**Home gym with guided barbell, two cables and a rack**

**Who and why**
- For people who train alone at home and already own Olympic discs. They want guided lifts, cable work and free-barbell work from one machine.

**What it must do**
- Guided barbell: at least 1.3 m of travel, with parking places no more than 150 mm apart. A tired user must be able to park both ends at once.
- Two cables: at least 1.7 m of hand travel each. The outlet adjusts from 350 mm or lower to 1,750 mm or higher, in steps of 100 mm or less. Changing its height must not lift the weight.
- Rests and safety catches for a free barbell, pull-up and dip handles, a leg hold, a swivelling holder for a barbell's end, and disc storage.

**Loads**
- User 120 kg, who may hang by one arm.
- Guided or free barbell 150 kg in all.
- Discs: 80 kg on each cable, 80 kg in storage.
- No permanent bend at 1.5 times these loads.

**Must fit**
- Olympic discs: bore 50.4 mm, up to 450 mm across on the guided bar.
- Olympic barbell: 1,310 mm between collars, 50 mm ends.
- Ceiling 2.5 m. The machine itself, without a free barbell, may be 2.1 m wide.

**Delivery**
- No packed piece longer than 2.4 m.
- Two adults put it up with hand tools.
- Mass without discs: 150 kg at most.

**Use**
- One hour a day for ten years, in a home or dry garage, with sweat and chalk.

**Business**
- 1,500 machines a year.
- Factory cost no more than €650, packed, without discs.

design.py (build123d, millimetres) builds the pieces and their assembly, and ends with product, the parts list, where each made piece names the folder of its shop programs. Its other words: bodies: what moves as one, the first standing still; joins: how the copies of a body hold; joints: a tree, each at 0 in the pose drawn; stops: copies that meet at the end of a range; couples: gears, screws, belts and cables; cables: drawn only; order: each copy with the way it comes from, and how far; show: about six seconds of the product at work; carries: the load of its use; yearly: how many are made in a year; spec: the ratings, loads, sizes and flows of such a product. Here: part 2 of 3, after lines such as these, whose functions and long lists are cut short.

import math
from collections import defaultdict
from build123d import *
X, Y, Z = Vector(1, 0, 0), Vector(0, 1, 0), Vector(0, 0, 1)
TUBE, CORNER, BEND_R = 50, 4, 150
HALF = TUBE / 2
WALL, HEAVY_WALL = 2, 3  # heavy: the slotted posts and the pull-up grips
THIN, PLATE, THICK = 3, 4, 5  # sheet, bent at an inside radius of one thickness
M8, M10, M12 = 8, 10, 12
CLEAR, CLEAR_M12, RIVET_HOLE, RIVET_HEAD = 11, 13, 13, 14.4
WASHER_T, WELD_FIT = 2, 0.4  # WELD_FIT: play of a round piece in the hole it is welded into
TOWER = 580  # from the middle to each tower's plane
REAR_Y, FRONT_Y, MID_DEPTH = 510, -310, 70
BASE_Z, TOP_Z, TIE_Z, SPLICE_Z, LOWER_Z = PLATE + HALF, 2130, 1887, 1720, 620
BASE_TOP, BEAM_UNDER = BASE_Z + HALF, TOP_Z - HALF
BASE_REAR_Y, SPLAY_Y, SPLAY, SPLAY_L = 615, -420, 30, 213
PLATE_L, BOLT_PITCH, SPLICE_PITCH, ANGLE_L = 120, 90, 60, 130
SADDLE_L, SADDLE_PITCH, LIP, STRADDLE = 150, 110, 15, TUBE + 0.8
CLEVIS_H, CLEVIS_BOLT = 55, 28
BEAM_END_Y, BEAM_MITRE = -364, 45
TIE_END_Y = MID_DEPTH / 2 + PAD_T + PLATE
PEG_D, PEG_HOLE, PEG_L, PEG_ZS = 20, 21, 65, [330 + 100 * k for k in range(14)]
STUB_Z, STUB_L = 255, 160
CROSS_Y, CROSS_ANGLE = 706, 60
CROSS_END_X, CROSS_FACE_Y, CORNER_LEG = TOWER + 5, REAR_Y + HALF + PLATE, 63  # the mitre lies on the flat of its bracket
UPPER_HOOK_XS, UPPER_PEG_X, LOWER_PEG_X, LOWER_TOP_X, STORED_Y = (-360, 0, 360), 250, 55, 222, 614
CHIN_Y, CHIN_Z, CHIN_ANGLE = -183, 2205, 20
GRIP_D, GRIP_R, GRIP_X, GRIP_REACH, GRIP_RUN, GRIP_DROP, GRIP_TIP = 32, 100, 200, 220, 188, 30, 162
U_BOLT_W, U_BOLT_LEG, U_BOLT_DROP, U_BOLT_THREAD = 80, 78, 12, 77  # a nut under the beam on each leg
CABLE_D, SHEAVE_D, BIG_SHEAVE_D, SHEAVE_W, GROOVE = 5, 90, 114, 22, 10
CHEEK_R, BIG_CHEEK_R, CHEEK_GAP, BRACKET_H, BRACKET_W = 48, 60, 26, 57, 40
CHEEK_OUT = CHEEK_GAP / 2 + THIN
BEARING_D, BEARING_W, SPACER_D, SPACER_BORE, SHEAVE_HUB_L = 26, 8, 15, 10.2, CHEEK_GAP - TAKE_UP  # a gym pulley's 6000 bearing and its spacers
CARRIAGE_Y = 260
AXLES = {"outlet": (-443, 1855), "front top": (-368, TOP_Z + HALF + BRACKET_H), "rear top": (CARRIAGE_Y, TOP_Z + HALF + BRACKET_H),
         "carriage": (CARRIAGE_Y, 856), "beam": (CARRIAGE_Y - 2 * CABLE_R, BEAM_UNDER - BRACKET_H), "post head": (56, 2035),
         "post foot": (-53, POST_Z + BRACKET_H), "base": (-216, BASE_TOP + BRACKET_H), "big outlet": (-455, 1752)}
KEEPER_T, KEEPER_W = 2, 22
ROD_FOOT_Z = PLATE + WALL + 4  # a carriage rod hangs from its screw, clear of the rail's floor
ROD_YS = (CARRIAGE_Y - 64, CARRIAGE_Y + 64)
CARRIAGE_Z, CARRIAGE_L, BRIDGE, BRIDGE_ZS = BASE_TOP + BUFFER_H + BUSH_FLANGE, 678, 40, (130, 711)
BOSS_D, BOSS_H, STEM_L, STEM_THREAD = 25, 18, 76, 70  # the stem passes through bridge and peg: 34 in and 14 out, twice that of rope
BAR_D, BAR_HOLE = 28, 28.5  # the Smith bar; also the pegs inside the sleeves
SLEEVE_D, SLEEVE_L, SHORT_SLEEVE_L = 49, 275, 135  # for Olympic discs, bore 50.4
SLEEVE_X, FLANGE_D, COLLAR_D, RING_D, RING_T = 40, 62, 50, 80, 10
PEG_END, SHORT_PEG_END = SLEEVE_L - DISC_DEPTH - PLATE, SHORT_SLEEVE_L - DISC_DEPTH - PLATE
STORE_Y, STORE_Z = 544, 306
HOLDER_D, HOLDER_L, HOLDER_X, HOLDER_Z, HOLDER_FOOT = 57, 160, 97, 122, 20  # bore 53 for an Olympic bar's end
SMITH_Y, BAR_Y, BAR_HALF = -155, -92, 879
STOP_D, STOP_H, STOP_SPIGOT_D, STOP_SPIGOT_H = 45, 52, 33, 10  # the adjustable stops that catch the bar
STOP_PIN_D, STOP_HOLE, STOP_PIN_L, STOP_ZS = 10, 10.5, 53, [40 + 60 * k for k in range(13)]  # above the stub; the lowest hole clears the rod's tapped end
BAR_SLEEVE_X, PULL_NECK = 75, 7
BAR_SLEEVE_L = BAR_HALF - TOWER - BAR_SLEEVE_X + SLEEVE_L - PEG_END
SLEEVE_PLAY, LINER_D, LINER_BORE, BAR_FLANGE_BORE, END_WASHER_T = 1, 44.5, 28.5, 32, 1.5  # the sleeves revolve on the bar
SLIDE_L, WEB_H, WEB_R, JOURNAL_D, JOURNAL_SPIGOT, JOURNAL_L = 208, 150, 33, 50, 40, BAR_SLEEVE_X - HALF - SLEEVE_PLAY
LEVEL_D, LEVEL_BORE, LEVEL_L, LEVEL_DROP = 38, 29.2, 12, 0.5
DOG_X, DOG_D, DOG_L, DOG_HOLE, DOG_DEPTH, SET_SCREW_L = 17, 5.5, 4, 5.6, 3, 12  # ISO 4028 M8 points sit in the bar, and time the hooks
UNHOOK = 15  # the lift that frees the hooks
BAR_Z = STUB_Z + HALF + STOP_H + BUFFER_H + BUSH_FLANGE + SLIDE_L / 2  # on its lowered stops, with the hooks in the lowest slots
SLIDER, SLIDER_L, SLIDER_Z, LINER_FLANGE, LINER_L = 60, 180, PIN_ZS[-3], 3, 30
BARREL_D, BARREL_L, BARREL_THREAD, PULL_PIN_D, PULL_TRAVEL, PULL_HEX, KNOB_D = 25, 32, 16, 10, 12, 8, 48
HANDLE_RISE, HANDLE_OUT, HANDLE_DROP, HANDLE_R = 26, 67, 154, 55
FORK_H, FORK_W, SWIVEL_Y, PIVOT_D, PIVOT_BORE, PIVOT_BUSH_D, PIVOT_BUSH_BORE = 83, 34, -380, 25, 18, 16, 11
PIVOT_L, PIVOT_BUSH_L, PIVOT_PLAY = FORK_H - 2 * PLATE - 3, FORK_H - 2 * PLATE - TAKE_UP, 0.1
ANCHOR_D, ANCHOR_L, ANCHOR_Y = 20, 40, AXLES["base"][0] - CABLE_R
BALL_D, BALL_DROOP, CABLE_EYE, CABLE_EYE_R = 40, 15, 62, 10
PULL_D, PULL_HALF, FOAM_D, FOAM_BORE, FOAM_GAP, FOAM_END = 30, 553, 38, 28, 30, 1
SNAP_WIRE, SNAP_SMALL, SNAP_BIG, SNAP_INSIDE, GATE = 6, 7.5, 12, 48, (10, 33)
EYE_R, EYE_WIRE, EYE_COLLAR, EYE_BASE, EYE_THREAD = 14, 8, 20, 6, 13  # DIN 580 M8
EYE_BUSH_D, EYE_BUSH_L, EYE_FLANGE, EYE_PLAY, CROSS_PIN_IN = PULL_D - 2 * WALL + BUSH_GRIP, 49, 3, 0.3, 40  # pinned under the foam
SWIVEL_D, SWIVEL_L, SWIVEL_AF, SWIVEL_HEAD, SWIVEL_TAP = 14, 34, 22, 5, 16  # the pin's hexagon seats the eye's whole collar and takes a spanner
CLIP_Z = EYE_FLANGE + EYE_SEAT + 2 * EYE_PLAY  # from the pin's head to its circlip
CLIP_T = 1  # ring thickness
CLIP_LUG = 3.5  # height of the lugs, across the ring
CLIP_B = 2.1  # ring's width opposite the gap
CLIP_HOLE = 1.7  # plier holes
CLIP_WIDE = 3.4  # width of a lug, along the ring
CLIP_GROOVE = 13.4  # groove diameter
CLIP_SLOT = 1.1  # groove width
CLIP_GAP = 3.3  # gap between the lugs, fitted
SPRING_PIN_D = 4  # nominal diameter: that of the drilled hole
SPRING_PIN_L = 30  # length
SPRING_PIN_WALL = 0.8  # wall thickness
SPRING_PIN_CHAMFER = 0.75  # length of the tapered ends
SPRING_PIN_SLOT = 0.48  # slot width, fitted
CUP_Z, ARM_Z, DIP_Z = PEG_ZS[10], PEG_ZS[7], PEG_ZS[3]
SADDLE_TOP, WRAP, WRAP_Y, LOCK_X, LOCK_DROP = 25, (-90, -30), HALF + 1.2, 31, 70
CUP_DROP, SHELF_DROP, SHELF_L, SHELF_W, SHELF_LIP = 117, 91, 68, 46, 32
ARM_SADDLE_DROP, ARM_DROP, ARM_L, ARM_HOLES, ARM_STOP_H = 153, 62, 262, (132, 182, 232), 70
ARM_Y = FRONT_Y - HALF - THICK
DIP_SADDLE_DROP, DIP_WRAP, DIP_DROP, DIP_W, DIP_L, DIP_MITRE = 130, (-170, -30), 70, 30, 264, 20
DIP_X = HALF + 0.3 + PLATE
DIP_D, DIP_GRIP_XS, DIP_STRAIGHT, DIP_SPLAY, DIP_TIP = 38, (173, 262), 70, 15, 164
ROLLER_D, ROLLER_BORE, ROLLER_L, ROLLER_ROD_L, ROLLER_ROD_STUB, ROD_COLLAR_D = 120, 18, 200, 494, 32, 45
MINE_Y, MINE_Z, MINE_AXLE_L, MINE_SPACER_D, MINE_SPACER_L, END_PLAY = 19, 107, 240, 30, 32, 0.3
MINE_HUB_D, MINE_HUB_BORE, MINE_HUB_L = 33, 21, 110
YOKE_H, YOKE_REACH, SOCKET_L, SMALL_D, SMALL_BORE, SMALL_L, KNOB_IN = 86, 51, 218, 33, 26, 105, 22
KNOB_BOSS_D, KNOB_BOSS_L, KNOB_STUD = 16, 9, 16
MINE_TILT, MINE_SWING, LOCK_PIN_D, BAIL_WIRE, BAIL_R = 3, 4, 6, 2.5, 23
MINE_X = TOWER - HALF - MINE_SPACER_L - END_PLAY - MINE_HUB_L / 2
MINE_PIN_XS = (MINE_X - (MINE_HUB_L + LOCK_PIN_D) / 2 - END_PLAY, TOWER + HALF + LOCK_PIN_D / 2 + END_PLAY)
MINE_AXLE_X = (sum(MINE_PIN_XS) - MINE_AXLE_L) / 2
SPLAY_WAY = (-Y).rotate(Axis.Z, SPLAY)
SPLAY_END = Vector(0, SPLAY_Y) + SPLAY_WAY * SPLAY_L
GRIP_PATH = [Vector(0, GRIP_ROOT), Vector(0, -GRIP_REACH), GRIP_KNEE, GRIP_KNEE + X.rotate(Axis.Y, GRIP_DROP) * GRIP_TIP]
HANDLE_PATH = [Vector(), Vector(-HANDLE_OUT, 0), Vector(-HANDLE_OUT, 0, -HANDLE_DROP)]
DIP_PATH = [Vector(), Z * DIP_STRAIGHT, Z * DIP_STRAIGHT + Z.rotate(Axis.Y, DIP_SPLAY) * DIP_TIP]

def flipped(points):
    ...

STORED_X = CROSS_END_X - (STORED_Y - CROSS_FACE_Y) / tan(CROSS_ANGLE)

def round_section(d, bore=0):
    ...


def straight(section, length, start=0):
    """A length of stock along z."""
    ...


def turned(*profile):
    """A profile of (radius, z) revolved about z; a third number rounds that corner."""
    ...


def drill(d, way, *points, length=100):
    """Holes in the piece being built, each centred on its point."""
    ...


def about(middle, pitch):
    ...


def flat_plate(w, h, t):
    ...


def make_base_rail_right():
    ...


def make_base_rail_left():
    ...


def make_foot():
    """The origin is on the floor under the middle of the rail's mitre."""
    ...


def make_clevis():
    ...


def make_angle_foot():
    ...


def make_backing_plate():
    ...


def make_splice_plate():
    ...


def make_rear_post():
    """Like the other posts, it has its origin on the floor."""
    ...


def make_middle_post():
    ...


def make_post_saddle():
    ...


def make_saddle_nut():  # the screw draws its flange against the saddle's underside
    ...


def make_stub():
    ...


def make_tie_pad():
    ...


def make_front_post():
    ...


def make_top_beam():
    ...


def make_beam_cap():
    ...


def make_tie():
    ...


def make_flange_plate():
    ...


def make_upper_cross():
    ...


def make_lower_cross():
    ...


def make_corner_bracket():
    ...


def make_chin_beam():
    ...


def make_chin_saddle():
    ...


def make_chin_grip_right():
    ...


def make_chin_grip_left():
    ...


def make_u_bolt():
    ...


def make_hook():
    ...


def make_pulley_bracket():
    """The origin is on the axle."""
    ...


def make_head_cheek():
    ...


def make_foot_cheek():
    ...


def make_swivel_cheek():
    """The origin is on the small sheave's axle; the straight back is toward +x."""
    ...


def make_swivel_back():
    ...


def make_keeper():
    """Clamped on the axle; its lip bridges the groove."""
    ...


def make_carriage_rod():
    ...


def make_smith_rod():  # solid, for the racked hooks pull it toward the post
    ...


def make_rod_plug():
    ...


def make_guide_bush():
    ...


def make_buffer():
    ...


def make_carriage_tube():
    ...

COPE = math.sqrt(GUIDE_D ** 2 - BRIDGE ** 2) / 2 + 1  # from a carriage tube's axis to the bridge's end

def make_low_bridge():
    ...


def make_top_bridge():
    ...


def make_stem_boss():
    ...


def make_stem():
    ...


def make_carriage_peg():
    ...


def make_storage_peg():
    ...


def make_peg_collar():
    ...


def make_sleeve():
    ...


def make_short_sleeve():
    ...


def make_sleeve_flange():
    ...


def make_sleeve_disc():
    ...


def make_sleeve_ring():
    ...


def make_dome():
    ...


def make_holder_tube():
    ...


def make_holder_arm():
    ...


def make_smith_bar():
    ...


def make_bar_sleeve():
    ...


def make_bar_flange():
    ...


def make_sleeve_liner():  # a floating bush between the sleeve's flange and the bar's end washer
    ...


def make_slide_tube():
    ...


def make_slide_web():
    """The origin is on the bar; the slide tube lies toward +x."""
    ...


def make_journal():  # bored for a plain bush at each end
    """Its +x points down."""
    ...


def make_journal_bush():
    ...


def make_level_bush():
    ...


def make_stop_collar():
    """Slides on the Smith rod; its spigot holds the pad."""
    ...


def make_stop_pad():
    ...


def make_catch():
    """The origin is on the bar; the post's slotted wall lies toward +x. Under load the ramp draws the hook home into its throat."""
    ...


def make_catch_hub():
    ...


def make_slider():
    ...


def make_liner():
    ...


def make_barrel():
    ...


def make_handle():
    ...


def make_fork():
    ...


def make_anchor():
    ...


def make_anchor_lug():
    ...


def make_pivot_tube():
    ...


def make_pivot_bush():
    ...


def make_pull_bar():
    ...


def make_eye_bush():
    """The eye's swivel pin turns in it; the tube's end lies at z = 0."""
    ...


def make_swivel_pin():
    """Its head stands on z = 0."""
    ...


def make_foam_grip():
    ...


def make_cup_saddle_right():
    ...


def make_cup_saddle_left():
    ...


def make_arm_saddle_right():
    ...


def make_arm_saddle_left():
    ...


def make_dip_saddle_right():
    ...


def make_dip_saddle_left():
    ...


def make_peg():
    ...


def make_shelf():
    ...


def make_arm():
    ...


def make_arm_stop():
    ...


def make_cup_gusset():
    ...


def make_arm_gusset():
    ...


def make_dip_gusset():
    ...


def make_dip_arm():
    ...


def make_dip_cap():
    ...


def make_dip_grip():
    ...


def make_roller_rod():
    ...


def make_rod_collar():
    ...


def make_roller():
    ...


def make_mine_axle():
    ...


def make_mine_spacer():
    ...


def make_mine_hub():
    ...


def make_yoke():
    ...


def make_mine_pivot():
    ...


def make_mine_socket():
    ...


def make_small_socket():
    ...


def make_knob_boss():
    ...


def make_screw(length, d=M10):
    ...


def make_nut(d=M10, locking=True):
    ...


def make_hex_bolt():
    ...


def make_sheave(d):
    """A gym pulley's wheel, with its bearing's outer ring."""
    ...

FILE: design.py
def make_sheave_hub():
    """The bearing's inner ring, with the two top-hat spacers that come pressed into it."""
    return straight(round_section(SPACER_D, SPACER_BORE), SHEAVE_HUB_L, -SHEAVE_HUB_L / 2)

def make_set_screw():
    with BuildPart() as screw:
        add(turned((0, 0), (0, -SET_SCREW_L), (DOG_D / 2, -SET_SCREW_L), (DOG_D / 2, DOG_L - SET_SCREW_L), (M8 / 2, DOG_L - SET_SCREW_L), (M8 / 2, 0)))
        with BuildSketch():
            RegularPolygon(2, 6, major_radius=False)
        extrude(amount=-3, mode=Mode.SUBTRACT)
    return screw.part


def make_rivet_nut():  # without the bulge that setting raises behind the wall
    return turned((5.5, 0), (RIVET_HEAD / 2, 0), (RIVET_HOLE / 2, -0.7), (RIVET_HOLE / 2, -16), (M10 / 2, -16), (M10 / 2, -6), (5.5, -6))


def make_flanged_bush(bore, d, length, flange, t):
    return turned((bore / 2, t), (flange / 2, t), (flange / 2, 0), (d / 2, 0), (d / 2, t + 1 - length), (d / 2 - 0.5, t - length), (bore / 2, t - length))


def make_stub_plug():
    with BuildPart() as plug:
        add(flat_plate(TUBE, TUBE, 3))
        with BuildSketch():
            RectangleRounded(TUBE - 2 * WALL, TUBE - 2 * WALL, CORNER - WALL)
            RectangleRounded(TUBE - 4 * WALL, TUBE - 4 * WALL, 1, mode=Mode.SUBTRACT)
        extrude(amount=-17)
    return plug.part


def make_round_plug(d, wall=WALL):
    r, seat = d / 2, d / 2 - wall
    return turned((0, 0), (seat - 2, 0), (seat - 2, -12), (seat - 0.5, -12), (seat + 0.04, -10), (seat + 0.04, 0), (r, 0), (r, 1), (r - 1, 2), (0, 2))


def make_pin_body():
    """The index plunger's fixed part; its spring and its stop lie inside."""
    with BuildPart() as body:
        with BuildSketch():
            RegularPolygon(9.5, 6, major_radius=False)
        extrude(amount=PULL_HEX)
        extrude(round_section(BARREL_THREAD), -BARREL_L)
        drill(PULL_PIN_D + 0.1, Z, (0, 0, 0))
    return body.part


def pin_shank(top):
    r, tip = PULL_PIN_D / 2, -BARREL_L - PULL_TRAVEL
    return turned((0, tip), (r - 1, tip), (r, tip + 1), (r, PULL_HEX), (9, PULL_HEX), (8, top), (0, top))


def make_slider_pin():
    with BuildPart() as pin:
        add(pin_shank(PULL_HEX + PULL_NECK))
        with Locations((0, 0, PULL_HEX + PULL_NECK + 5)):
            Cylinder(KNOB_D / 2, 10)
        fillet(pin.edges().filter_by(GeomType.CIRCLE).group_by(SortBy.RADIUS)[-1], 4)
    return pin.part


def lobed_knob(d, lobes, z, h):
    with BuildPart() as knob:
        with BuildSketch(Plane.XY.offset(z)) as star:
            Circle(d / 2)
            with PolarLocations(d * (0.5 + 0.45 / lobes), lobes):
                Circle(d * 1.1 / lobes, mode=Mode.SUBTRACT)
            fillet(star.vertices(), 2.5)
        extrude(amount=h)
        fillet(knob.faces().sort_by(Axis.Z)[-1].edges(), 2)
    return knob.part


def make_lock_pin():
    with BuildPart() as pin:
        add(pin_shank(22))
        add(lobed_knob(KNOB_D, 3, 22, 11))
    return pin.part


def make_star_knob():
    with BuildPart() as knob:
        add(turned((0, -KNOB_STUD), (M8 / 2, -KNOB_STUD), (M8 / 2, 0), (7, 0), (7, 8), (0, 8)))
        add(lobed_knob(40, 7, 8, 10))
    return knob.part


def make_stop_pin():
    """A ball lock pin, its balls drawn in; the head's underside lies on z = 0."""
    r, tip = STOP_PIN_D / 2, -STOP_PIN_L
    return turned((0, tip), (r - 1, tip), (r, tip + 1), (r, 0), (8, 0), (8, 12), (0, 12))


def make_wire_pin():
    r = LOCK_PIN_D / 2
    with BuildPart() as pin:
        with BuildLine(Plane.XZ) as bail:
            CenterArc((BAIL_R, 0), BAIL_R, -90, 180)
            for z in (-BAIL_R, BAIL_R):
                Line((BAIL_R, z), (0, z))
        sweep(Plane((0, 0, BAIL_R), z_dir=X) * round_section(BAIL_WIRE), bail.wire())
        add(turned((0, -28), (r - 1, -28), (r, -26), (r, 20), (5, 20), (5, 27), (0, 27)))
    return pin.part


def make_cable_ball():
    """Ball, ferrule and eye of the cable, along z."""
    with BuildPart() as end:
        Sphere(BALL_D / 2)
        add(turned((0, 0), (6, 0), (6, 34), (3.5, 38), (3.5, CABLE_EYE - CABLE_EYE_R), (0, CABLE_EYE - CABLE_EYE_R)))
        with Locations(Plane((0, 0, CABLE_EYE), z_dir=Y)):
            Torus(CABLE_EYE_R, 2.5)
    return end.part


def make_cable_stud():
    with BuildPart() as stud:
        extrude(round_section(M10), 45)
        with BuildSketch():
            RegularPolygon(7, 6, major_radius=False)
        extrude(amount=-8)
    return stud.part


def make_eye():
    with BuildPart() as eye:
        add(turned((0, -EYE_THREAD), (M8 / 2, -EYE_THREAD), (M8 / 2, 0), (EYE_COLLAR / 2, 0), (EYE_COLLAR / 2, 3), (6, EYE_BASE), (0, EYE_BASE)))
        with Locations(Plane((0, 0, EYE_R + EYE_WIRE / 2 + 0.1), z_dir=Y)):
            Torus(EYE_R, EYE_WIRE / 2)
    return eye.part


def make_circlip():
    inner = CLIP_GROOVE / 2  # it sits on the groove's floor
    across = CLIP_GAP / 2 + CLIP_WIDE / 2  # from the middle to a plier hole
    with BuildPart() as ring:
        with BuildSketch() as flat:
            with Locations((0, 0.2 * CLIP_B)):
                Circle(inner + 0.8 * CLIP_B)  # off centre: the ring thins towards its lugs
            with Locations((-across, -0.6 * inner), (across, -0.6 * inner)):
                Rectangle(CLIP_WIDE, inner + CLIP_LUG, align=(Align.CENTER, Align.MAX))
            Circle(inner + CLIP_LUG, mode=Mode.INTERSECT)
            Circle(inner, mode=Mode.SUBTRACT)
            Rectangle(CLIP_GAP, inner + 2 * CLIP_LUG, align=(Align.CENTER, Align.MAX), mode=Mode.SUBTRACT)
            fillet(flat.vertices(), 0.15 * CLIP_B)
            down = math.sqrt((inner + CLIP_LUG - CLIP_HOLE) ** 2 - across ** 2)
            with Locations((-across, -down), (across, -down)):
                Circle(CLIP_HOLE / 2, mode=Mode.SUBTRACT)  # for the pliers
        extrude(amount=CLIP_T)
    return ring.part

def make_spring_pin_pin():
    with BuildPart() as pin:
        with Locations((0, 0, -SPRING_PIN_L / 2)):
            Cylinder(SPRING_PIN_D / 2, SPRING_PIN_L)
            chamfer(pin.edges().filter_by(GeomType.CIRCLE), SPRING_PIN_CHAMFER, 0.5 * SPRING_PIN_WALL)
            Cylinder(SPRING_PIN_D / 2 - SPRING_PIN_WALL, SPRING_PIN_L, mode=Mode.SUBTRACT)
        with Locations((0, -SPRING_PIN_D / 2, -SPRING_PIN_L / 2)):
            Box(SPRING_PIN_SLOT, SPRING_PIN_D, SPRING_PIN_L, mode=Mode.SUBTRACT)
    return pin.part


def make_snap_hook():
    """The narrow end bears at the origin, the wide end SNAP_INSIDE above it."""
    low, high = SNAP_SMALL - SNAP_WIRE / 2, SNAP_INSIDE + SNAP_WIRE / 2 - SNAP_BIG
    turn = 180 + 2 * math.degrees(math.atan2(SNAP_BIG - SNAP_SMALL, high - low))
    with BuildPart() as hook:
        with BuildLine(Plane.XZ) as path:
            Line((SNAP_SMALL, GATE[1]), (SNAP_SMALL, high))
            top = CenterArc((SNAP_SMALL - SNAP_BIG, high), SNAP_BIG, 0, turn)
            end = CenterArc((0, low), SNAP_SMALL, turn, 360 - turn)
            Line(top @ 1, end @ 0)
            Line(end @ 1, (SNAP_SMALL, GATE[0]))
        sweep(round_section(SNAP_WIRE).moved(Pos(SNAP_SMALL, 0, GATE[0])), path.wire())
        extrude(round_section(SNAP_WIRE + 1).moved(Pos(SNAP_SMALL, 0, GATE[0])), GATE[1] - GATE[0])
    return hook.part


# ---- Places. Pairs are listed left, right; their x counts outward from the tower's plane

def at(point, way=Z, side=None):
    """Puts a piece's z along way, and its x along side."""
    return Plane(origin=point, x_dir=side, z_dir=way).location


def pair(x, y, z, way=Z, side=None):
    axes = [way, side or (Y if way.X else X)]
    return [at((-TOWER - x, y, z), *flipped(axes)), at((TOWER + x, y, z), *axes)]


def twin(y, z, way=Z, side=X):
    return [at((x, y, z), way, side) for x in (-TOWER, TOWER)]


def upright(x, y, z, side):
    """A pair of flat pieces, their y upward."""
    return [at((s * (TOWER + x), y, z), v.cross(Z), v) for s, v in ((-1, flipped([side])[0]), (1, side))]


def along(places, z):
    return [p * Pos(0, 0, z) for p in places]


def both_ends(places, length):
    return [p * Rot(180, 0, 0) for p in places] + along(places, length)


def tip(path):
    return at(path[-1], path[-1] - path[-2])


CHIN_GRIPS = [Pos(x, CHIN_Y - HALF, CHIN_Z) for x in (-GRIP_X, GRIP_X)]

GRIP_TIPS = [CHIN_GRIPS[0] * tip(flipped(GRIP_PATH)), CHIN_GRIPS[1] * tip(GRIP_PATH)] + [p * tip(GRIP_PATH[::-1]) for p in CHIN_GRIPS]
HANDLES = pair(-SLIDER / 2, FRONT_Y, SLIDER_Z + HANDLE_RISE)
DIP_GRIPS = [p for x in DIP_GRIP_XS for p in pair(-x, FRONT_Y - DIP_W / 2, DIP_Z - DIP_DROP, -Y)]
DIP_TIPS = [p * tip(DIP_PATH) for p in DIP_GRIPS]
SMALL_SHEAVES = [p for station in list(AXLES)[:-1] for p in twin(*AXLES[station], X, Y)]
BIG_SHEAVES = twin(*AXLES["big outlet"], X, Y)
KEEPERS = [p for station, side in (("front top", Z - Y), ("rear top", Z + Y)) for p in along(twin(*AXLES[station], X, side), CHEEK_OUT)]
LONG_SLEEVES = pair(SLEEVE_X, CARRIAGE_Y, BRIDGE_ZS[1], X) + pair(0, STORE_Y, STORE_Z, Y)
SHORT_SLEEVES = pair(-SLEEVE_X, CARRIAGE_Y, BRIDGE_ZS[1], -X)
BAR_SLEEVES, BAR_TIPS = pair(BAR_SLEEVE_X, BAR_Y, BAR_Z, X), pair(BAR_HALF - TOWER, BAR_Y, BAR_Z, X)
CARRIAGE_TUBES = [p for y in ROD_YS for p in twin(y, CARRIAGE_Z, Z, Y)]
SLIDE_TUBES = twin(SMITH_Y, BAR_Z - SLIDE_L / 2, Z, Y)
BARRELS = pair(HALF + 1, FRONT_Y, SLIDER_Z, X) + [p for z in (CUP_Z, ARM_Z) for p in pair(LOCK_X, FRONT_Y + WRAP_Y + 1, z - LOCK_DROP, Y)]
HOOKS = [Pos(x, CROSS_Y - HALF, SPLICE_Z) for x in UPPER_HOOK_XS] + [Pos(0, CROSS_Y - HALF, LOWER_Z)]
U_BOLT_LEGS = [Pos(x, CHIN_Y, CHIN_Z) for x in about(0, U_BOLT_W)]
ROLLER_AXIS = Vector(TOWER, ARM_Y - ARM_HOLES[-1], ARM_Z - ARM_DROP)
ROLLER_RODS = [Pos(-STORED_X, STORED_Y, SPLICE_Z + HALF), at(ROLLER_AXIS + X * (HALF + ROLLER_L), X)]
YOKE = Pos(MINE_X, MINE_Y, MINE_Z) * Rot(MINE_TILT, 0, 0)
SOCKET = YOKE * Pos(0, -YOKE_REACH) * Rot(0, 0, -MINE_SWING)
SMALL_Z = (HOLDER_D + SMALL_D) / 2
KNOB_BOSS = SOCKET * Pos(0, KNOB_IN - SOCKET_L, SMALL_Z + SMALL_BORE / 2)
WIRE_PINS = [at((x, MINE_Y, MINE_Z), Y, -Z) for x in MINE_PIN_XS]

# The ball nests between the two rims of the swivel's cheeks; snap hook and pull bar hang from its eye
NEST = math.sqrt(BALL_D ** 2 - CHEEK_GAP ** 2) / 2
SPAN = Vector(0, *AXLES["big outlet"]) - Vector(0, *AXLES["outlet"])
NEST_ANGLE = math.acos((SPAN.length ** 2 + (CHEEK_R + NEST) ** 2 - (BIG_CHEEK_R + NEST) ** 2) / (2 * SPAN.length * (CHEEK_R + NEST)))
BALL = Vector(0, *AXLES["outlet"]) + SPAN.normalized().rotate(Axis.X, -math.degrees(NEST_ANGLE)) * (CHEEK_R + NEST)
PULL_WAY = (-Y).rotate(Axis.X, BALL_DROOP)
SNAP = BALL + PULL_WAY * (CABLE_EYE + CABLE_EYE_R) + Vector(0, SNAP_BIG - SNAP_SMALL, 2.5 - SNAP_INSIDE)
PULL = SNAP + Vector(0, -EYE_R, EYE_WIRE / 2)
BAR_ENDS = pair(PULL_HALF - TOWER, PULL.Y, PULL.Z, X)
SWIVEL_PINS = along(BAR_ENDS, EYE_FLANGE + EYE_PLAY)
STUD_Z = SLIDER_Z - ANCHOR_L

HARDWARE, STACKS = defaultdict(list), defaultdict(list)  # places by piece; (copy, way out, travel) by joint and tower


def fit(joint, piece, places, travel=30):
    for tower, place in enumerate(places, 1):
        HARDWARE[piece].append(place)
        STACKS[joint, tower].append((f"{piece}-{len(HARDWARE[piece])}", Plane(place).z_dir, travel))


def nuts(joint, faces, travel=30):
    fit(joint, "Washer", faces, travel)
    fit(joint, "Locknut", along(faces, WASHER_T), travel)


def bolts(joint, faces, length, grip=0, travel=30):
    """Screws with washers on these faces; with a grip, washers and locknuts on the far side."""
    fit(joint, "Washer", faces)
    fit(joint, f"Screw M10x{length}", along(faces, WASHER_T), length + 5)
    if grip:
        nuts(joint, [p * Rot(180, 0, 0) for p in along(faces, -grip)], travel)


def both(piece):
    return f"{piece}-1", f"{piece}-2"


for y in (*about(REAR_Y, BOLT_PITCH), *about(0, BOLT_PITCH)):
    bolts("feet", pair(HALF + PLATE, y, BASE_Z, X), 75, TUBE + 2 * PLATE)
bolts("top", pair(0, SADDLE_PITCH / 2, TOP_Z + HALF), 70, TUBE + THIN, 125)
bolts("top", pair(0, -SADDLE_PITCH / 2, TOP_Z + HALF), 55)  # ends in the saddle's nut, above the Smith hook's swing
for z in about(TIE_Z, BOLT_PITCH):
    bolts("top", pair(0, TIE_END_Y, z, Y), 16)
for y, z, way in (*[(y, TIE_Z + HALF, Z) for y in ROD_YS], (SMITH_Y, TOP_Z + HALF, Z), (SMITH_Y, STUB_Z - HALF, -Z)):
    bolts("rods", pair(0, y, z, way), 70)
for z in (BASE_TOP + CLEVIS_BOLT, BEAM_UNDER - CLEVIS_BOLT):
    bolts("front", pair(STRADDLE / 2 + THIN, FRONT_Y, z, X), 75, STRADDLE + 2 * THIN)
for y in about(CHIN_Y, BOLT_PITCH):
    bolts("cross", pair(HALF + PLATE, y, TOP_Z, X), 75, TUBE + PLATE + THIN)
for z in (*about(SPLICE_Z, SPLICE_PITCH), *about(LOWER_Z, SPLICE_PITCH)):
    bolts("cross", pair(HALF + PLATE, REAR_Y, z, X), 75, TUBE + 2 * PLATE)
for z in about(0, BOLT_PITCH):
    bolts("cross", pair(0, CROSS_FACE_Y, SPLICE_Z + z, Y), 25)
    bolts("cross", pair(0, CROSS_FACE_Y, LOWER_Z + z, Y), 75, TUBE + PLATE)
for station, axle in AXLES.items():
    keeper = KEEPER_T if "top" in station else 0  # on the +x cheek
    bolts(station, [pair(CHEEK_OUT, *axle, X)[0], pair(CHEEK_OUT + keeper, *axle, X)[1]], 55 if keeper else 50, 2 * CHEEK_OUT + keeper)
bolts("pivot", pair(0, SWIVEL_Y, SLIDER_Z + FORK_H / 2), 100, FORK_H)
bolts("storage peg", pair(0, REAR_Y - HALF, STORE_Z, -Y), 25)
for k in (0, 1):
    bolts(f"sleeve {k}", along(LONG_SLEEVES[2 * k:2 * k + 2], PEG_END + PLATE), 25)
bolts("sleeve 2", along(SHORT_SLEEVES, SHORT_PEG_END + PLATE), 25)
bolts("bar end", along(BAR_TIPS, END_WASHER_T), 25)
nuts("U-bolt", along(U_BOLT_LEGS, HALF))
nuts("hook", [p * at(Y * TUBE, Y) for p in HOOKS])
HOLDER_BOLTS = [at((HALF + PLATE - TOWER, REAR_Y, z), X) for z in about(HOLDER_Z, BOLT_PITCH)]
fit("holder", "Washer", HOLDER_BOLTS, 10)


def copies(piece, *places):
    return [place * piece for group in places for place in group]


if __name__ == "__main__":
    cheek_xs = about(0, CHEEK_GAP + THIN)
    mitre = (-Y).rotate(Axis.X, BEAM_MITRE)
    dip_z, dip_end = DIP_Z - DIP_DROP, (-X).rotate(Axis.Y, -DIP_MITRE)
    sleeves = LONG_SLEEVES + SHORT_SLEEVES
    assembly = Compound(children=[
        Pos(-TOWER, 0, BASE_Z) * make_base_rail_left(),  # Base rail left-1
        Pos(TOWER, 0, BASE_Z) * make_base_rail_right(),  # Base rail right-1
        *copies(make_foot(), pair(0, BASE_REAR_Y, 0, Z, Y), pair(*SPLAY_END, Z, SPLAY_WAY)),  # Foot
        *copies(make_clevis(), pair(0, FRONT_Y, BASE_TOP), pair(0, FRONT_Y, BEAM_UNDER, -Z)),  # Clevis
        *copies(make_pulley_bracket(), *[pair(0, *AXLES[s]) for s in ("base", "front top", "rear top", "carriage")], pair(0, *AXLES["beam"], -Z)),  # Pulley bracket
        *copies(make_rear_post(), twin(REAR_Y, 0)),  # Rear post
        *copies(make_middle_post(), twin(0, 0)),  # Middle post
        *copies(make_front_post(), pair(0, FRONT_Y, 0)),  # Front post
        *copies(make_angle_foot(), pair(0, REAR_Y, BASE_Z), pair(0, 0, BASE_Z)),  # Angle foot
        *copies(make_backing_plate(), pair(-HALF, REAR_Y, BASE_Z, -X), pair(-HALF, 0, BASE_Z, -X), pair(HALF, CHIN_Y, TOP_Z, X)),  # Backing plate
        *copies(make_post_saddle(), twin(0, BEAM_UNDER - THIN)),  # Post saddle
        *copies(make_saddle_nut(), twin(-SADDLE_PITCH / 2, BEAM_UNDER - THIN)),  # Saddle nut
        *copies(make_stub(), twin(-MID_DEPTH / 2, STUB_Z, -Y)),  # Stub
        *copies(make_stub_plug(), twin(-MID_DEPTH / 2 - STUB_L, STUB_Z, -Y)),  # Stub plug
        *copies(make_tie_pad(), twin(MID_DEPTH / 2, TIE_Z, Y, Z)),  # Tie pad
        *copies(make_head_cheek(), *[upright(x, *AXLES["post head"], -Y) for x in cheek_xs]),  # Head cheek
        *copies(make_foot_cheek(), *[upright(x, *AXLES["post foot"], Y) for x in cheek_xs]),  # Foot cheek
        *copies(make_top_beam(), twin(0, TOP_Z)),  # Top beam
        *copies(make_beam_cap(), twin(BEAM_END_Y, TOP_Z, mitre)),  # Beam cap
        *copies(make_tie(), twin(TIE_END_Y, TIE_Z, Y)),  # Tie
        *copies(make_flange_plate(), twin(TIE_END_Y, TIE_Z, -Y, Z), [at((HALF - TOWER, REAR_Y, HOLDER_Z), X, Z)]),  # Flange plate
        *copies(make_rivet_nut(), *[twin(REAR_Y + HALF, z, Y) for z in about(SPLICE_Z, BOLT_PITCH)], along(HOLDER_BOLTS, -PLATE)),  # Rivet nut
        Pos(0, CROSS_Y, SPLICE_Z) * make_upper_cross(),  # Upper cross-1
        Pos(0, CROSS_Y, LOWER_Z) * make_lower_cross(),  # Lower cross-1
        *copies(make_corner_bracket(), *[pair(0, REAR_Y, z, Y, -X) for z in (SPLICE_Z, LOWER_Z)]),  # Corner bracket
        *copies(make_splice_plate(), *[pair(HALF, REAR_Y, z, X, Z) for z in (SPLICE_Z, LOWER_Z)]),  # Splice plate
        *copies(make_hook(), HOOKS),  # Accessory hook
        Pos(0, CHIN_Y, CHIN_Z) * make_chin_beam(),  # Chin beam-1
        *copies(make_chin_saddle(), pair(0, CHIN_Y, TOP_Z, Z, -X)),  # Chin saddle
        CHIN_GRIPS[0] * make_chin_grip_left(),  # Chin grip left-1
        CHIN_GRIPS[1] * make_chin_grip_right(),  # Chin grip right-1
        *copies(make_round_plug(GRIP_D, HEAVY_WALL), GRIP_TIPS, [p * tip(HANDLE_PATH) for p in HANDLES]),  # Grip plug
        Pos(0, CHIN_Y, CHIN_Z - HALF - U_BOLT_DROP) * make_u_bolt(),  # U-bolt-1
        Pos(HOLDER_X - TOWER, REAR_Y, HOLDER_FOOT) * make_holder_tube(),  # Holder tube-1
        at((HALF + PLATE - TOWER, REAR_Y, HOLDER_Z), X, Y) * make_holder_arm(),  # Holder arm-1
        *copies(make_sheave(SHEAVE_D), SMALL_SHEAVES),  # Sheave
        *copies(make_sheave_hub(), SMALL_SHEAVES),  # Sheave hub
        *copies(make_sheave(BIG_SHEAVE_D), BIG_SHEAVES),  # Big sheave
        *copies(make_sheave_hub(), BIG_SHEAVES),  # Big sheave hub
        *copies(make_keeper(), KEEPERS),  # Cable keeper
        *copies(make_carriage_rod(), *[twin(y, ROD_FOOT_Z) for y in ROD_YS]),  # Carriage rod
        *copies(make_smith_rod(), twin(SMITH_Y, STUB_Z + HALF)),  # Smith rod
        *copies(make_rod_plug(), *[twin(y, TIE_Z - HALF) for y in ROD_YS]),  # Rod plug
        *copies(make_buffer(), *[twin(y, BASE_TOP) for y in ROD_YS]),  # Buffer
        *copies(make_stop_collar(), twin(SMITH_Y, STUB_Z + HALF)),  # Stop collar
        *copies(make_stop_pad(), twin(SMITH_Y, STUB_Z + HALF + STOP_H)),  # Stop pad
        *copies(make_stop_pin(), pair(-STOP_D / 2, SMITH_Y, STUB_Z + HALF + STOP_ZS[0], -X)),  # Stop pin
        *copies(make_carriage_tube(), CARRIAGE_TUBES),  # Carriage tube
        *copies(make_guide_bush(), both_ends(CARRIAGE_TUBES, CARRIAGE_L), both_ends(SLIDE_TUBES, SLIDE_L)),  # Guide bush
        *copies(make_low_bridge(), twin(ROD_YS[1] - COPE, BRIDGE_ZS[0], -Y)),  # Low bridge
        *copies(make_top_bridge(), twin(ROD_YS[1] - COPE, BRIDGE_ZS[1], -Y)),  # Top bridge
        *copies(make_stem_boss(), twin(CARRIAGE_Y, BRIDGE_ZS[1] + BRIDGE / 2)),  # Stem boss
        *copies(make_stem(), twin(CARRIAGE_Y, AXLES["carriage"][1] - BRACKET_H, -Z)),  # Stem
        *copies(make_nut(M12, False), twin(CARRIAGE_Y, BRIDGE_ZS[1] + BRIDGE / 2 + BOSS_H)),  # Stem nut
        *copies(make_carriage_peg(), pair(-SLEEVE_X - SHORT_PEG_END, CARRIAGE_Y, BRIDGE_ZS[1], X)),  # Carriage peg
        *copies(make_storage_peg(), twin(REAR_Y - HALF + WALL, STORE_Z, Y)),  # Storage peg
        *copies(make_peg_collar(), along(sleeves, -PLATE - 1)),  # Peg collar
        *copies(make_sleeve(), LONG_SLEEVES),  # Sleeve
        *copies(make_short_sleeve(), SHORT_SLEEVES),  # Short sleeve

        *copies(make_sleeve_flange(), sleeves),  # Sleeve flange
        *copies(make_sleeve_ring(), along(sleeves + BAR_SLEEVES, PLATE)),  # Sleeve ring
        *copies(make_sleeve_disc(), along(LONG_SLEEVES, PEG_END), along(SHORT_SLEEVES, SHORT_PEG_END)),  # Sleeve disc
        *copies(make_dome(), along(LONG_SLEEVES, SLEEVE_L), along(SHORT_SLEEVES, SHORT_SLEEVE_L), along(BAR_SLEEVES, BAR_SLEEVE_L)),  # Dome plug
        at((-BAR_HALF, BAR_Y, BAR_Z), X, Z) * make_smith_bar(),  # Smith bar-1
        *copies(make_bar_sleeve(), BAR_SLEEVES),  # Bar sleeve
        *copies(make_bar_flange(), BAR_SLEEVES),  # Bar flange
        *copies(make_sleeve_liner(), BAR_SLEEVES),  # Sleeve liner
        *copies(straight(round_section(40, 10.5), END_WASHER_T), BAR_TIPS),  # End washer
        *copies(make_slide_tube(), SLIDE_TUBES),  # Slide tube
        *copies(make_slide_web(), upright(HALF + THICK / 2, BAR_Y, BAR_Z, -Y)),  # Slide web
        *copies(make_journal(), pair(HALF, BAR_Y, BAR_Z, X, -Z)),  # Journal
        *copies(make_journal_bush(), pair(HALF, BAR_Y, BAR_Z, -X)),  # Journal bush
        *copies(make_level_bush(), pair(HALF + JOURNAL_L, BAR_Y, BAR_Z - LEVEL_DROP, -X)),  # Level bush
        *copies(make_catch(), upright(0, BAR_Y, BAR_Z, Y)),  # Catch hook
        *copies(make_catch_hub(), pair(0, BAR_Y, BAR_Z, X, Z)),  # Catch hub
        *copies(make_set_screw(), pair(-DOG_X, BAR_Y, BAR_Z + BAR_D / 2 - DOG_DEPTH + SET_SCREW_L)),  # Set screw
        *copies(make_slider(), pair(0, FRONT_Y, SLIDER_Z)),  # Slider

        *copies(make_liner(), both_ends(pair(0, FRONT_Y, SLIDER_Z - SLIDER_L / 2), SLIDER_L)),  # Liner
        *copies(make_handle(), HANDLES),  # Slider handle
        *copies(make_fork(), twin(FRONT_Y - SLIDER / 2, SLIDER_Z, -Y, Z)),  # Fork
        *copies(make_anchor_lug(), upright(0, FRONT_Y + SLIDER / 2, SLIDER_Z, Y)),  # Anchor lug
        *copies(make_anchor(), twin(ANCHOR_Y, SLIDER_Z - ANCHOR_L / 2)),  # Anchor
        *copies(make_cable_stud(), twin(ANCHOR_Y, STUD_Z)),  # Cable stud
        *copies(make_nut(M10, False), twin(ANCHOR_Y, SLIDER_Z - ANCHOR_L / 2, -Z), [p * at(Vector(), -Y) for p in HOOKS], [p * at(Z * -HALF, -Z) for p in U_BOLT_LEGS]),  # Plain nut
        *copies(make_barrel(), BARRELS),  # Barrel
        *copies(make_pin_body(), along(BARRELS[:2], BARREL_L)),  # Slider pin body
        *copies(make_slider_pin(), along(BARRELS[:2], BARREL_L)),  # Slider pin
        *copies(make_pin_body(), along(BARRELS[2:], BARREL_L)),  # Lock pin body
        *copies(make_lock_pin(), along(BARRELS[2:], BARREL_L)),  # Lock pin
        *copies(make_pivot_tube(), twin(SWIVEL_Y, SLIDER_Z)),  # Pivot tube
        *copies(make_pivot_bush(), twin(SWIVEL_Y, SLIDER_Z)),  # Pivot bush
        *copies(make_flanged_bush(PIVOT_BUSH_D + 0.04, PIVOT_BORE, 12, 24, 1), both_ends(twin(SWIVEL_Y, SLIDER_Z - PIVOT_L / 2), PIVOT_L)),  # Swivel bush
        *copies(make_swivel_back(), twin(SWIVEL_Y - PIVOT_D / 2, SLIDER_Z, -Y)),  # Swivel back
        *copies(make_swivel_cheek(), *[upright(x, *AXLES["outlet"], Y) for x in cheek_xs]),  # Swivel cheek
        *copies(make_cable_ball(), pair(*BALL, PULL_WAY)),  # Cable ball
        *copies(make_snap_hook(), pair(*SNAP, Z, Y)),  # Snap hook
        at(PULL, X, Y) * make_pull_bar(),  # Pull bar-1
        *copies(make_foam_grip(), [at(PULL, -X), at(PULL, X)]),  # Foam grip
        *copies(make_eye_bush(), BAR_ENDS),  # Eye bush
        *copies(make_spring_pin_pin(), [p * at((PULL_D / 2, 0, -CROSS_PIN_IN), X, Y) for p in BAR_ENDS]),  # Cross pin
        *copies(make_swivel_pin(), SWIVEL_PINS),  # Swivel pin
        *copies(make_circlip(), along(SWIVEL_PINS, -CLIP_Z - CLIP_SLOT)),  # Circlip
        *copies(make_eye(), along(SWIVEL_PINS, SWIVEL_HEAD)),  # Eye bolt
        Pos(-TOWER, FRONT_Y, CUP_Z) * make_cup_saddle_left(),  # Cup saddle left-1
        Pos(TOWER, FRONT_Y, CUP_Z) * make_cup_saddle_right(),  # Cup saddle right-1
        Pos(-TOWER, FRONT_Y, ARM_Z) * make_arm_saddle_left(),  # Arm saddle left-1
        Pos(TOWER, FRONT_Y, ARM_Z) * make_arm_saddle_right(),  # Arm saddle right-1
        Pos(-TOWER, FRONT_Y, DIP_Z) * make_dip_saddle_left(),  # Dip saddle left-1
        Pos(TOWER, FRONT_Y, DIP_Z) * make_dip_saddle_right(),  # Dip saddle right-1
        *copies(make_peg(), twin(ARM_Y, CUP_Z, Y), twin(ARM_Y, ARM_Z, Y), twin(FRONT_Y - HALF - PLATE, DIP_Z, Y)),  # Peg
        *copies(make_shelf(), pair(HALF - SHELF_W / 2, ARM_Y, CUP_Z - SHELF_DROP, Z, -Y)),  # Cup shelf
        *copies(make_cup_gusset(), upright(0, ARM_Y, CUP_Z - SHELF_DROP - THICK, -Y)),  # Cup gusset
        *copies(make_arm(), twin(ARM_Y, ARM_Z - ARM_DROP, -Y)),  # Safety arm
        *copies(make_arm_stop(), twin(ARM_Y - ARM_L, ARM_Z - ARM_DROP - HALF + ARM_STOP_H / 2, -Y)),  # Arm stop
        *copies(make_arm_gusset(), upright(0, ARM_Y, ARM_Z - ARM_DROP - HALF, -Y)),  # Arm gusset
        *copies(make_dip_arm(), pair(-DIP_X, FRONT_Y, dip_z, -X, Z)),  # Dip arm
        *copies(make_dip_cap(), pair(-DIP_X - DIP_L, FRONT_Y, dip_z, dip_end, dip_end.cross(Y))),  # Dip cap
        *copies(make_dip_gusset(), upright(-DIP_X, FRONT_Y, dip_z - HALF, -X)),  # Dip gusset
        *copies(make_dip_grip(), DIP_GRIPS),  # Dip grip
        *copies(make_round_plug(DIP_D), DIP_TIPS),  # Dip plug
        *copies(make_roller_rod(), ROLLER_RODS),  # Roller rod
        *copies(make_rod_collar(), ROLLER_RODS),  # Rod collar
        *copies(make_round_plug(PEG_D), both_ends(along(ROLLER_RODS, ROLLER_ROD_STUB - ROLLER_ROD_L), ROLLER_ROD_L)),  # Rod cap
        *copies(make_roller(), [at(ROLLER_AXIS + way * HALF, way) for way in (-X, X)]),  # Foam roller
        at((MINE_AXLE_X, MINE_Y, MINE_Z), X, Y) * make_mine_axle(),  # Landmine axle-1
        at((TOWER - HALF, MINE_Y, MINE_Z), -X) * make_mine_spacer(),  # Landmine spacer-1
        *copies(make_wire_pin(), WIRE_PINS),  # Wire lock pin
        YOKE * at(Vector(), X) * make_mine_hub(),  # Landmine hub-1
        YOKE * at(Y * -MINE_HUB_D / 2, -Y, Z) * make_yoke(),  # Landmine yoke-1
        SOCKET * make_mine_pivot(),  # Landmine pivot-1
        SOCKET * at(Vector(), -Y, X) * make_mine_socket(),  # Landmine socket-1
        SOCKET * at((0, SMALL_L - SOCKET_L, SMALL_Z), -Y, X) * make_small_socket(),  # Small socket-1
        KNOB_BOSS * make_knob_boss(),  # Knob boss-1
        KNOB_BOSS * Pos(0, 0, KNOB_BOSS_L) * make_star_knob(),  # Star knob-1
        YOKE * Pos(0, -YOKE_REACH, YOKE_H / 2 + 2.5) * make_screw(110, M12),  # Screw M12x110-1
        *copies(straight(round_section(24, CLEAR_M12), 2.5), both_ends([YOKE * Pos(0, -YOKE_REACH, -YOKE_H / 2)], YOKE_H)),  # Washer M12
        YOKE * at((0, -YOKE_REACH, -YOKE_H / 2 - 2.5), -Z) * make_nut(M12),  # Locknut M12-1
        *copies(make_hex_bolt(), along(HOLDER_BOLTS, WASHER_T)),  # Hex bolt
        *copies(make_screw(16), HARDWARE["Screw M10x16"]),  # Screw M10x16
        *copies(make_screw(25), HARDWARE["Screw M10x25"]),  # Screw M10x25
        *copies(make_screw(50), HARDWARE["Screw M10x50"]),  # Screw M10x50
        *copies(make_screw(55), HARDWARE["Screw M10x55"]),  # Screw M10x55
        *copies(make_screw(70), HARDWARE["Screw M10x70"]),  # Screw M10x70
        *copies(make_screw(75), HARDWARE["Screw M10x75"]),  # Screw M10x75
        *copies(make_screw(100), HARDWARE["Screw M10x100"]),  # Screw M10x100
        *copies(straight(round_section(20, 10.5), WASHER_T), HARDWARE["Washer"]),  # Washer
        *copies(make_nut(), HARDWARE["Locknut"]),  # Locknut
    ])


# ---- How it goes together

joins, order, groups = [], [], {}


def put(way, travel, *names):
    return {"put": list(names), "from": way, "travel": travel}


def group(name, first, *adds):
    """Builds a unit aside. Each addition is (copy or @group, way it comes from, travel, join, what it is joined to ...)."""
    members = [first, *[a[0] for a in adds]]
    groups[name] = [c for m in members for c in (groups[m[1:]] if m[0] == "@" else [m])]
    joins.extend([a[0], other, a[3]] for a in adds for other in a[4:])
    order.append({"group": name, "steps": [{"put": [first]}, *[put(way, travel, copy) for copy, way, travel, *_ in adds]]})


def weld(copy, way, *others, travel=80):  # MIG
    return copy, way, travel, "weld", *others


def press(copy, way, other, travel=40):
    return copy, way, travel, "press", other


def snap(copy, way, other):
    return copy, way, 40, "snap", other


def crimp(copy, way, other):
    return copy, way, 40, "crimp", other


def screws(joint, tower):
    """Puts in the screws, washers and nuts of a joint, and returns their names."""
    steps = defaultdict(list)
    for copy, way, travel in STACKS[joint, tower]:
        steps[not copy.startswith("Washer"), copy.startswith("Locknut"), tuple(round(v, 6) for v in way), travel].append(copy)
    order.extend(put(way, travel, *names) for (_, _, way, travel), names in sorted(steps.items()))
    return [copy for copy, *_ in STACKS[joint, tower]]


bodies, joints, stops, couples, cables = {"frame": []}, [], [], [], []


def joint(name, kind, on, members, point, axis, **more):
    bodies[name] = members
    joints.append({"name": name, "type": kind, "on": on, "moves": name, "at": point, "axis": axis, **more})


def stop(name, value, *between):
    stops.append({"joint": name, "at": value, "between": list(between)})


def towers():
    """For each tower: its number, its hand, its outward way, and the name of its k-th copy of a piece."""
    for n, hand, out in ((1, "left", -X), (2, "right", X)):
        yield n, hand, out, lambda piece, k=0, n=n: f"{piece}-{2 * k + n}"

# Units that are welded, coated and fitted out
for n, hand, out, c in towers():
    rail, post, beam, slider = f"Base rail {hand}-1", c("Middle post"), c("Top beam"), c("Slider")
    group(f"base {hand}", rail, weld(c("Foot"), Y, rail), weld(c("Foot", 1), -Y, rail), weld(c("Clevis"), Z, rail), weld(c("Pulley bracket"), Z, rail))
    group(f"rear post {hand}", c("Rear post"), weld(c("Angle foot"), -Z, c("Rear post")), crimp(c("Rivet nut"), Y, c("Rear post")),
          *[crimp(f"Rivet nut-{k}", X, "Rear post-1") for k in (5, 6) if n == 1])
    group(f"post saddle {hand}", c("Post saddle"), weld(c("Saddle nut"), -Z, c("Post saddle")))
    group(f"middle post {hand}", post, *[weld(c(cheek, k), way, post) for cheek, way in (("Head cheek", Y), ("Foot cheek", -Y)) for k in (0, 1)],
          weld(c("Angle foot", 1), -Z, post), (f"@post saddle {hand}", Z, 80), weld(c("Tie pad"), Y, post), weld(c("Stub"), -Y, post),
          press(c("Stub plug"), -Y, c("Stub")))
    joins.append([c("Post saddle"), post, "weld"])
    group(f"top frame {hand}", beam, weld(c("Beam cap"), -Y, beam), weld(c("Tie"), -Y, beam),
          weld(c("Flange plate"), -Y, c("Tie")), weld(c("Clevis", 1), -Z, beam),
          weld(c("Pulley bracket", 1), Z, beam), weld(c("Pulley bracket", 2), Z, beam), weld(c("Pulley bracket", 4), out, beam), crimp(c("Rivet nut", 1), Y, beam))
    for k in (0, 1):
        group(f"rod {k} {hand}", c("Carriage rod", k), weld(c("Rod plug", k), Z, c("Carriage rod", k)))
    group(f"pulley stem {hand}", c("Pulley bracket", 3), weld(c("Stem"), -Z, c("Pulley bracket", 3)), (c("Stem nut"), -Z, 40))
    group(f"carriage {hand}", c("Top bridge"), weld(c("Carriage peg"), out, c("Top bridge"), travel=200), weld(c("Stem boss"), Z, c("Top bridge")),
          weld(c("Carriage tube"), -Y, c("Top bridge")), weld(c("Low bridge"), Y, c("Carriage tube")), weld(c("Carriage tube", 1), Y, c("Top bridge"), c("Low bridge")),
          weld(c("Peg collar"), out, c("Carriage peg"), travel=280), weld(c("Peg collar", 2), -out, c("Carriage peg"), travel=140),
          *[snap(c("Guide bush", k), Z if k > 1 else -Z, c("Carriage tube", k % 2)) for k in range(4)], (f"@pulley stem {hand}", Z, 60))
    group(f"storage peg {hand}", c("Storage peg"), weld(c("Peg collar", 1), -Y, c("Storage peg")))
    for k, (way, tube) in enumerate(((out, c("Sleeve")), (Y, c("Sleeve", 1)), (-out, c("Short sleeve")))):
        group(f"sleeve {k} {hand}", tube, weld(c("Sleeve flange", k), -way, tube), weld(c("Sleeve disc", k), way, tube), press(c("Sleeve ring", k), way, tube, SLEEVE_L))
    tube = c("Bar sleeve")
    group(f"bar sleeve {hand}", tube, weld(c("Bar flange"), -out, tube), press(c("Sleeve ring", 3), out, tube, SLEEVE_L))
    group(f"slide {hand}", c("Slide web"), weld(c("Journal"), out, c("Slide web")), weld(c("Slide tube"), -out, c("Slide web")), press(c("Journal bush"), -out, c("Journal")),
          press(c("Level bush"), out, c("Journal")), snap(c("Guide bush", 4), -Z, c("Slide tube")), snap(c("Guide bush", 5), Z, c("Slide tube")))
    group(f"catch {hand}", c("Catch hub"), weld(c("Catch hook"), Z, c("Catch hub")))
    group(f"stop {hand}", c("Stop collar"), press(c("Stop pad"), Z, c("Stop collar")))
    group(f"slider {hand}", slider, weld(c("Barrel"), out, slider), weld(c("Slider handle"), -out, slider), weld(c("Fork"), -Y, slider), weld(c("Anchor lug"), Y, slider),
          weld(c("Anchor"), Y, c("Anchor lug")), snap(c("Liner"), -Z, slider), snap(c("Liner", 1), Z, slider), press(c("Grip plug", 2), -Z, c("Slider handle")))
    group(f"front post {hand}", c("Front post"), (f"@slider {hand}", Z, 420))
    group(f"swivel {hand}", c("Swivel back"), weld(c("Pivot tube"), Y, c("Swivel back")), weld(c("Swivel cheek"), -out, c("Swivel back")), weld(c("Swivel cheek", 1), out, c("Swivel back")),
          press(c("Swivel bush"), -Z, c("Pivot tube")), press(c("Swivel bush", 1), Z, c("Pivot tube")), (c("Pivot bush"), Z, 90))
    cup, arm, dip = (f"{kind} saddle {hand}-1" for kind in ("Cup", "Arm", "Dip"))
    group(f"cup {hand}", cup, weld(c("Peg"), -Y, cup), weld(c("Cup shelf"), -Y, cup), weld(c("Cup gusset"), -Y - Z, cup, c("Cup shelf")), weld(c("Barrel", 1), Y, cup))
    group(f"arm {hand}", arm, weld(c("Peg", 1), -Y, arm), weld(c("Safety arm"), -Y, arm), weld(c("Arm gusset"), -Y - Z, arm, c("Safety arm")),
          weld(c("Arm stop"), -Y, c("Safety arm")), weld(c("Barrel", 2), Y, arm))
    group(f"dip {hand}", dip, weld(c("Peg", 2), -Y, dip), weld(c("Dip arm"), -out, dip), weld(c("Dip gusset"), -out - Z, dip, c("Dip arm")),
          weld(c("Dip cap"), -out, c("Dip arm")), weld(c("Dip grip"), -Y, c("Dip arm")), weld(c("Dip grip", 1), -Y, c("Dip arm")),
          *[press(c("Dip plug", k), Plane(DIP_TIPS[n - 1]).z_dir, c("Dip grip", k)) for k in (0, 1)])
    way = (Z, X)[n - 1]
    group(f"roller rod {n}", c("Roller rod"), weld(c("Rod collar"), way, c("Roller rod")), press(c("Rod cap"), -way, c("Roller rod")), press(c("Rod cap", 1), way, c("Roller rod")))
for k, level in enumerate(("Upper", "Lower")):
    group(f"{level} cross", f"{level} cross-1", *[weld(c("Corner bracket", k), -Y, f"{level} cross-1") for *_, c in towers()])
group("chin beam", "Chin beam-1",
      *[a for n, hand, out, c in towers() for a in (weld(c("Chin saddle"), out, "Chin beam-1"), weld(f"Chin grip {hand}-1", -Y, "Chin beam-1"))],
      *[press(c("Grip plug", k), Plane(GRIP_TIPS[2 * k + n - 1]).z_dir, f"Chin grip {hand}-1") for n, hand, out, c in towers() for k in (0, 1)])
group("holder", "Holder arm-1", weld("Flange plate-3", -X, "Holder arm-1"), weld("Holder tube-1", X, "Holder arm-1"))
group("yoke", "Landmine yoke-1", weld("Landmine hub-1", Y, "Landmine yoke-1"))
MINE_UP, MINE_WAY = Plane(SOCKET).z_dir, -Plane(SOCKET).y_dir
group("socket", "Landmine socket-1", weld("Landmine pivot-1", -MINE_WAY, "Landmine socket-1"), weld("Small socket-1", MINE_UP, "Landmine socket-1"),
      weld("Knob boss-1", MINE_UP, "Small socket-1"), ("Star knob-1", MINE_UP, 30))
group("landmine", "@yoke", ("@socket", MINE_WAY, 80), ("Washer M12-1", -MINE_UP, 20), ("Washer M12-2", MINE_UP, 20), ("Screw M12x110-1", MINE_UP, 120), ("Locknut M12-1", -MINE_UP, 30))
group("smith bar", "Smith bar-1", *[a for n, hand, out, c in towers() for a in ((f"@catch {hand}", out, 340), (c("Set screw"), Z, 20), (f"@slide {hand}", out, 300))])

# The cage
order += [{"put": ["@base left"]}, put(X, 100, "@base right")]
for n, hand, out, c in towers():
    order += [put(Z, 80, f"@rear post {hand}", f"@middle post {hand}"), put(-out, 30, c("Backing plate"), c("Backing plate", 1))]
    screws("feet", n)
    joins += [[c("Buffer", k), c("Carriage rod", k), "press"] for k in (0, 1)]
    steps = [{"put": [f"@carriage {hand}"]}, put(Z, 800, f"@rod 0 {hand}", f"@rod 1 {hand}"), put(-Z, 80, c("Buffer"), c("Buffer", 1))]
    order += [{"group": f"carriage on its rods {hand}", "steps": steps}, put(Z, 60, f"@carriage on its rods {hand}"), put(Z, 80, f"@stop {hand}")]

order.append({"put": ["@smith bar"], "path": [Z * (UNHOOK + 8), Y * -400]})
for n, hand, out, c in towers():
    order += [put(Z, 260, c("Smith rod")), {"put": [f"@top frame {hand}"], "path": [Z * LIP, out * 100]}]
    screws("top", n)
    screws("rods", n)
    order += [put(-out, 70, c("Stop pin")), put(-Y, 100, f"@front post {hand}")]
    screws("front", n)
group("U-bolt", "U-bolt-1", ("Plain nut-7", Z, 80), ("Plain nut-8", Z, 80))
order += [put(Y, 100, "@Upper cross", "@Lower cross"), put(Z, 100, "@chin beam"), put(-Z, 70, "@U-bolt"), put(X, 100, "@holder")]
for n, hand, out, c in towers():
    order.append(put(out, 30, c("Splice plate"), c("Splice plate", 1), c("Backing plate", 2)))
    for stage in ("cross", "U-bolt", "holder"):
        screws(stage, n)
    order.append({"put": [c("Hex bolt")], "path": [X * 27, Y * -60]})
for k in range(1, 5):
    group(f"hook {k}", f"Accessory hook-{k}", (f"Plain nut-{k + 2}", Y, 80))
    order.append(put(-Y, 80, f"@hook {k}"))
    screws("hook", k)

# What moves
CARRIAGE_STROKE = TIE_Z - HALF - AXLES["carriage"][1] - CHEEK_R
SLIDER_REACH = CLEVIS_H + SLIDER_L / 2 + LINER_FLANGE
SLIDER_RANGE = [BASE_TOP + SLIDER_REACH - SLIDER_Z, BEAM_UNDER - SLIDER_REACH - SLIDER_Z]
ATTACHMENTS = {"cup": (CUP_Z, 300), "arm": (ARM_Z, 500), "dip": (DIP_Z, 300)}  # its peg's height, and how far it is pulled forward out of the way
CATCH_OPEN, CATCH_STOP, SWIVEL_STOP, MINE_LIFT_RANGE, MINE_SWING_RANGE = 22, 31.8, 80, [-14.3, 186], [-80, 20]
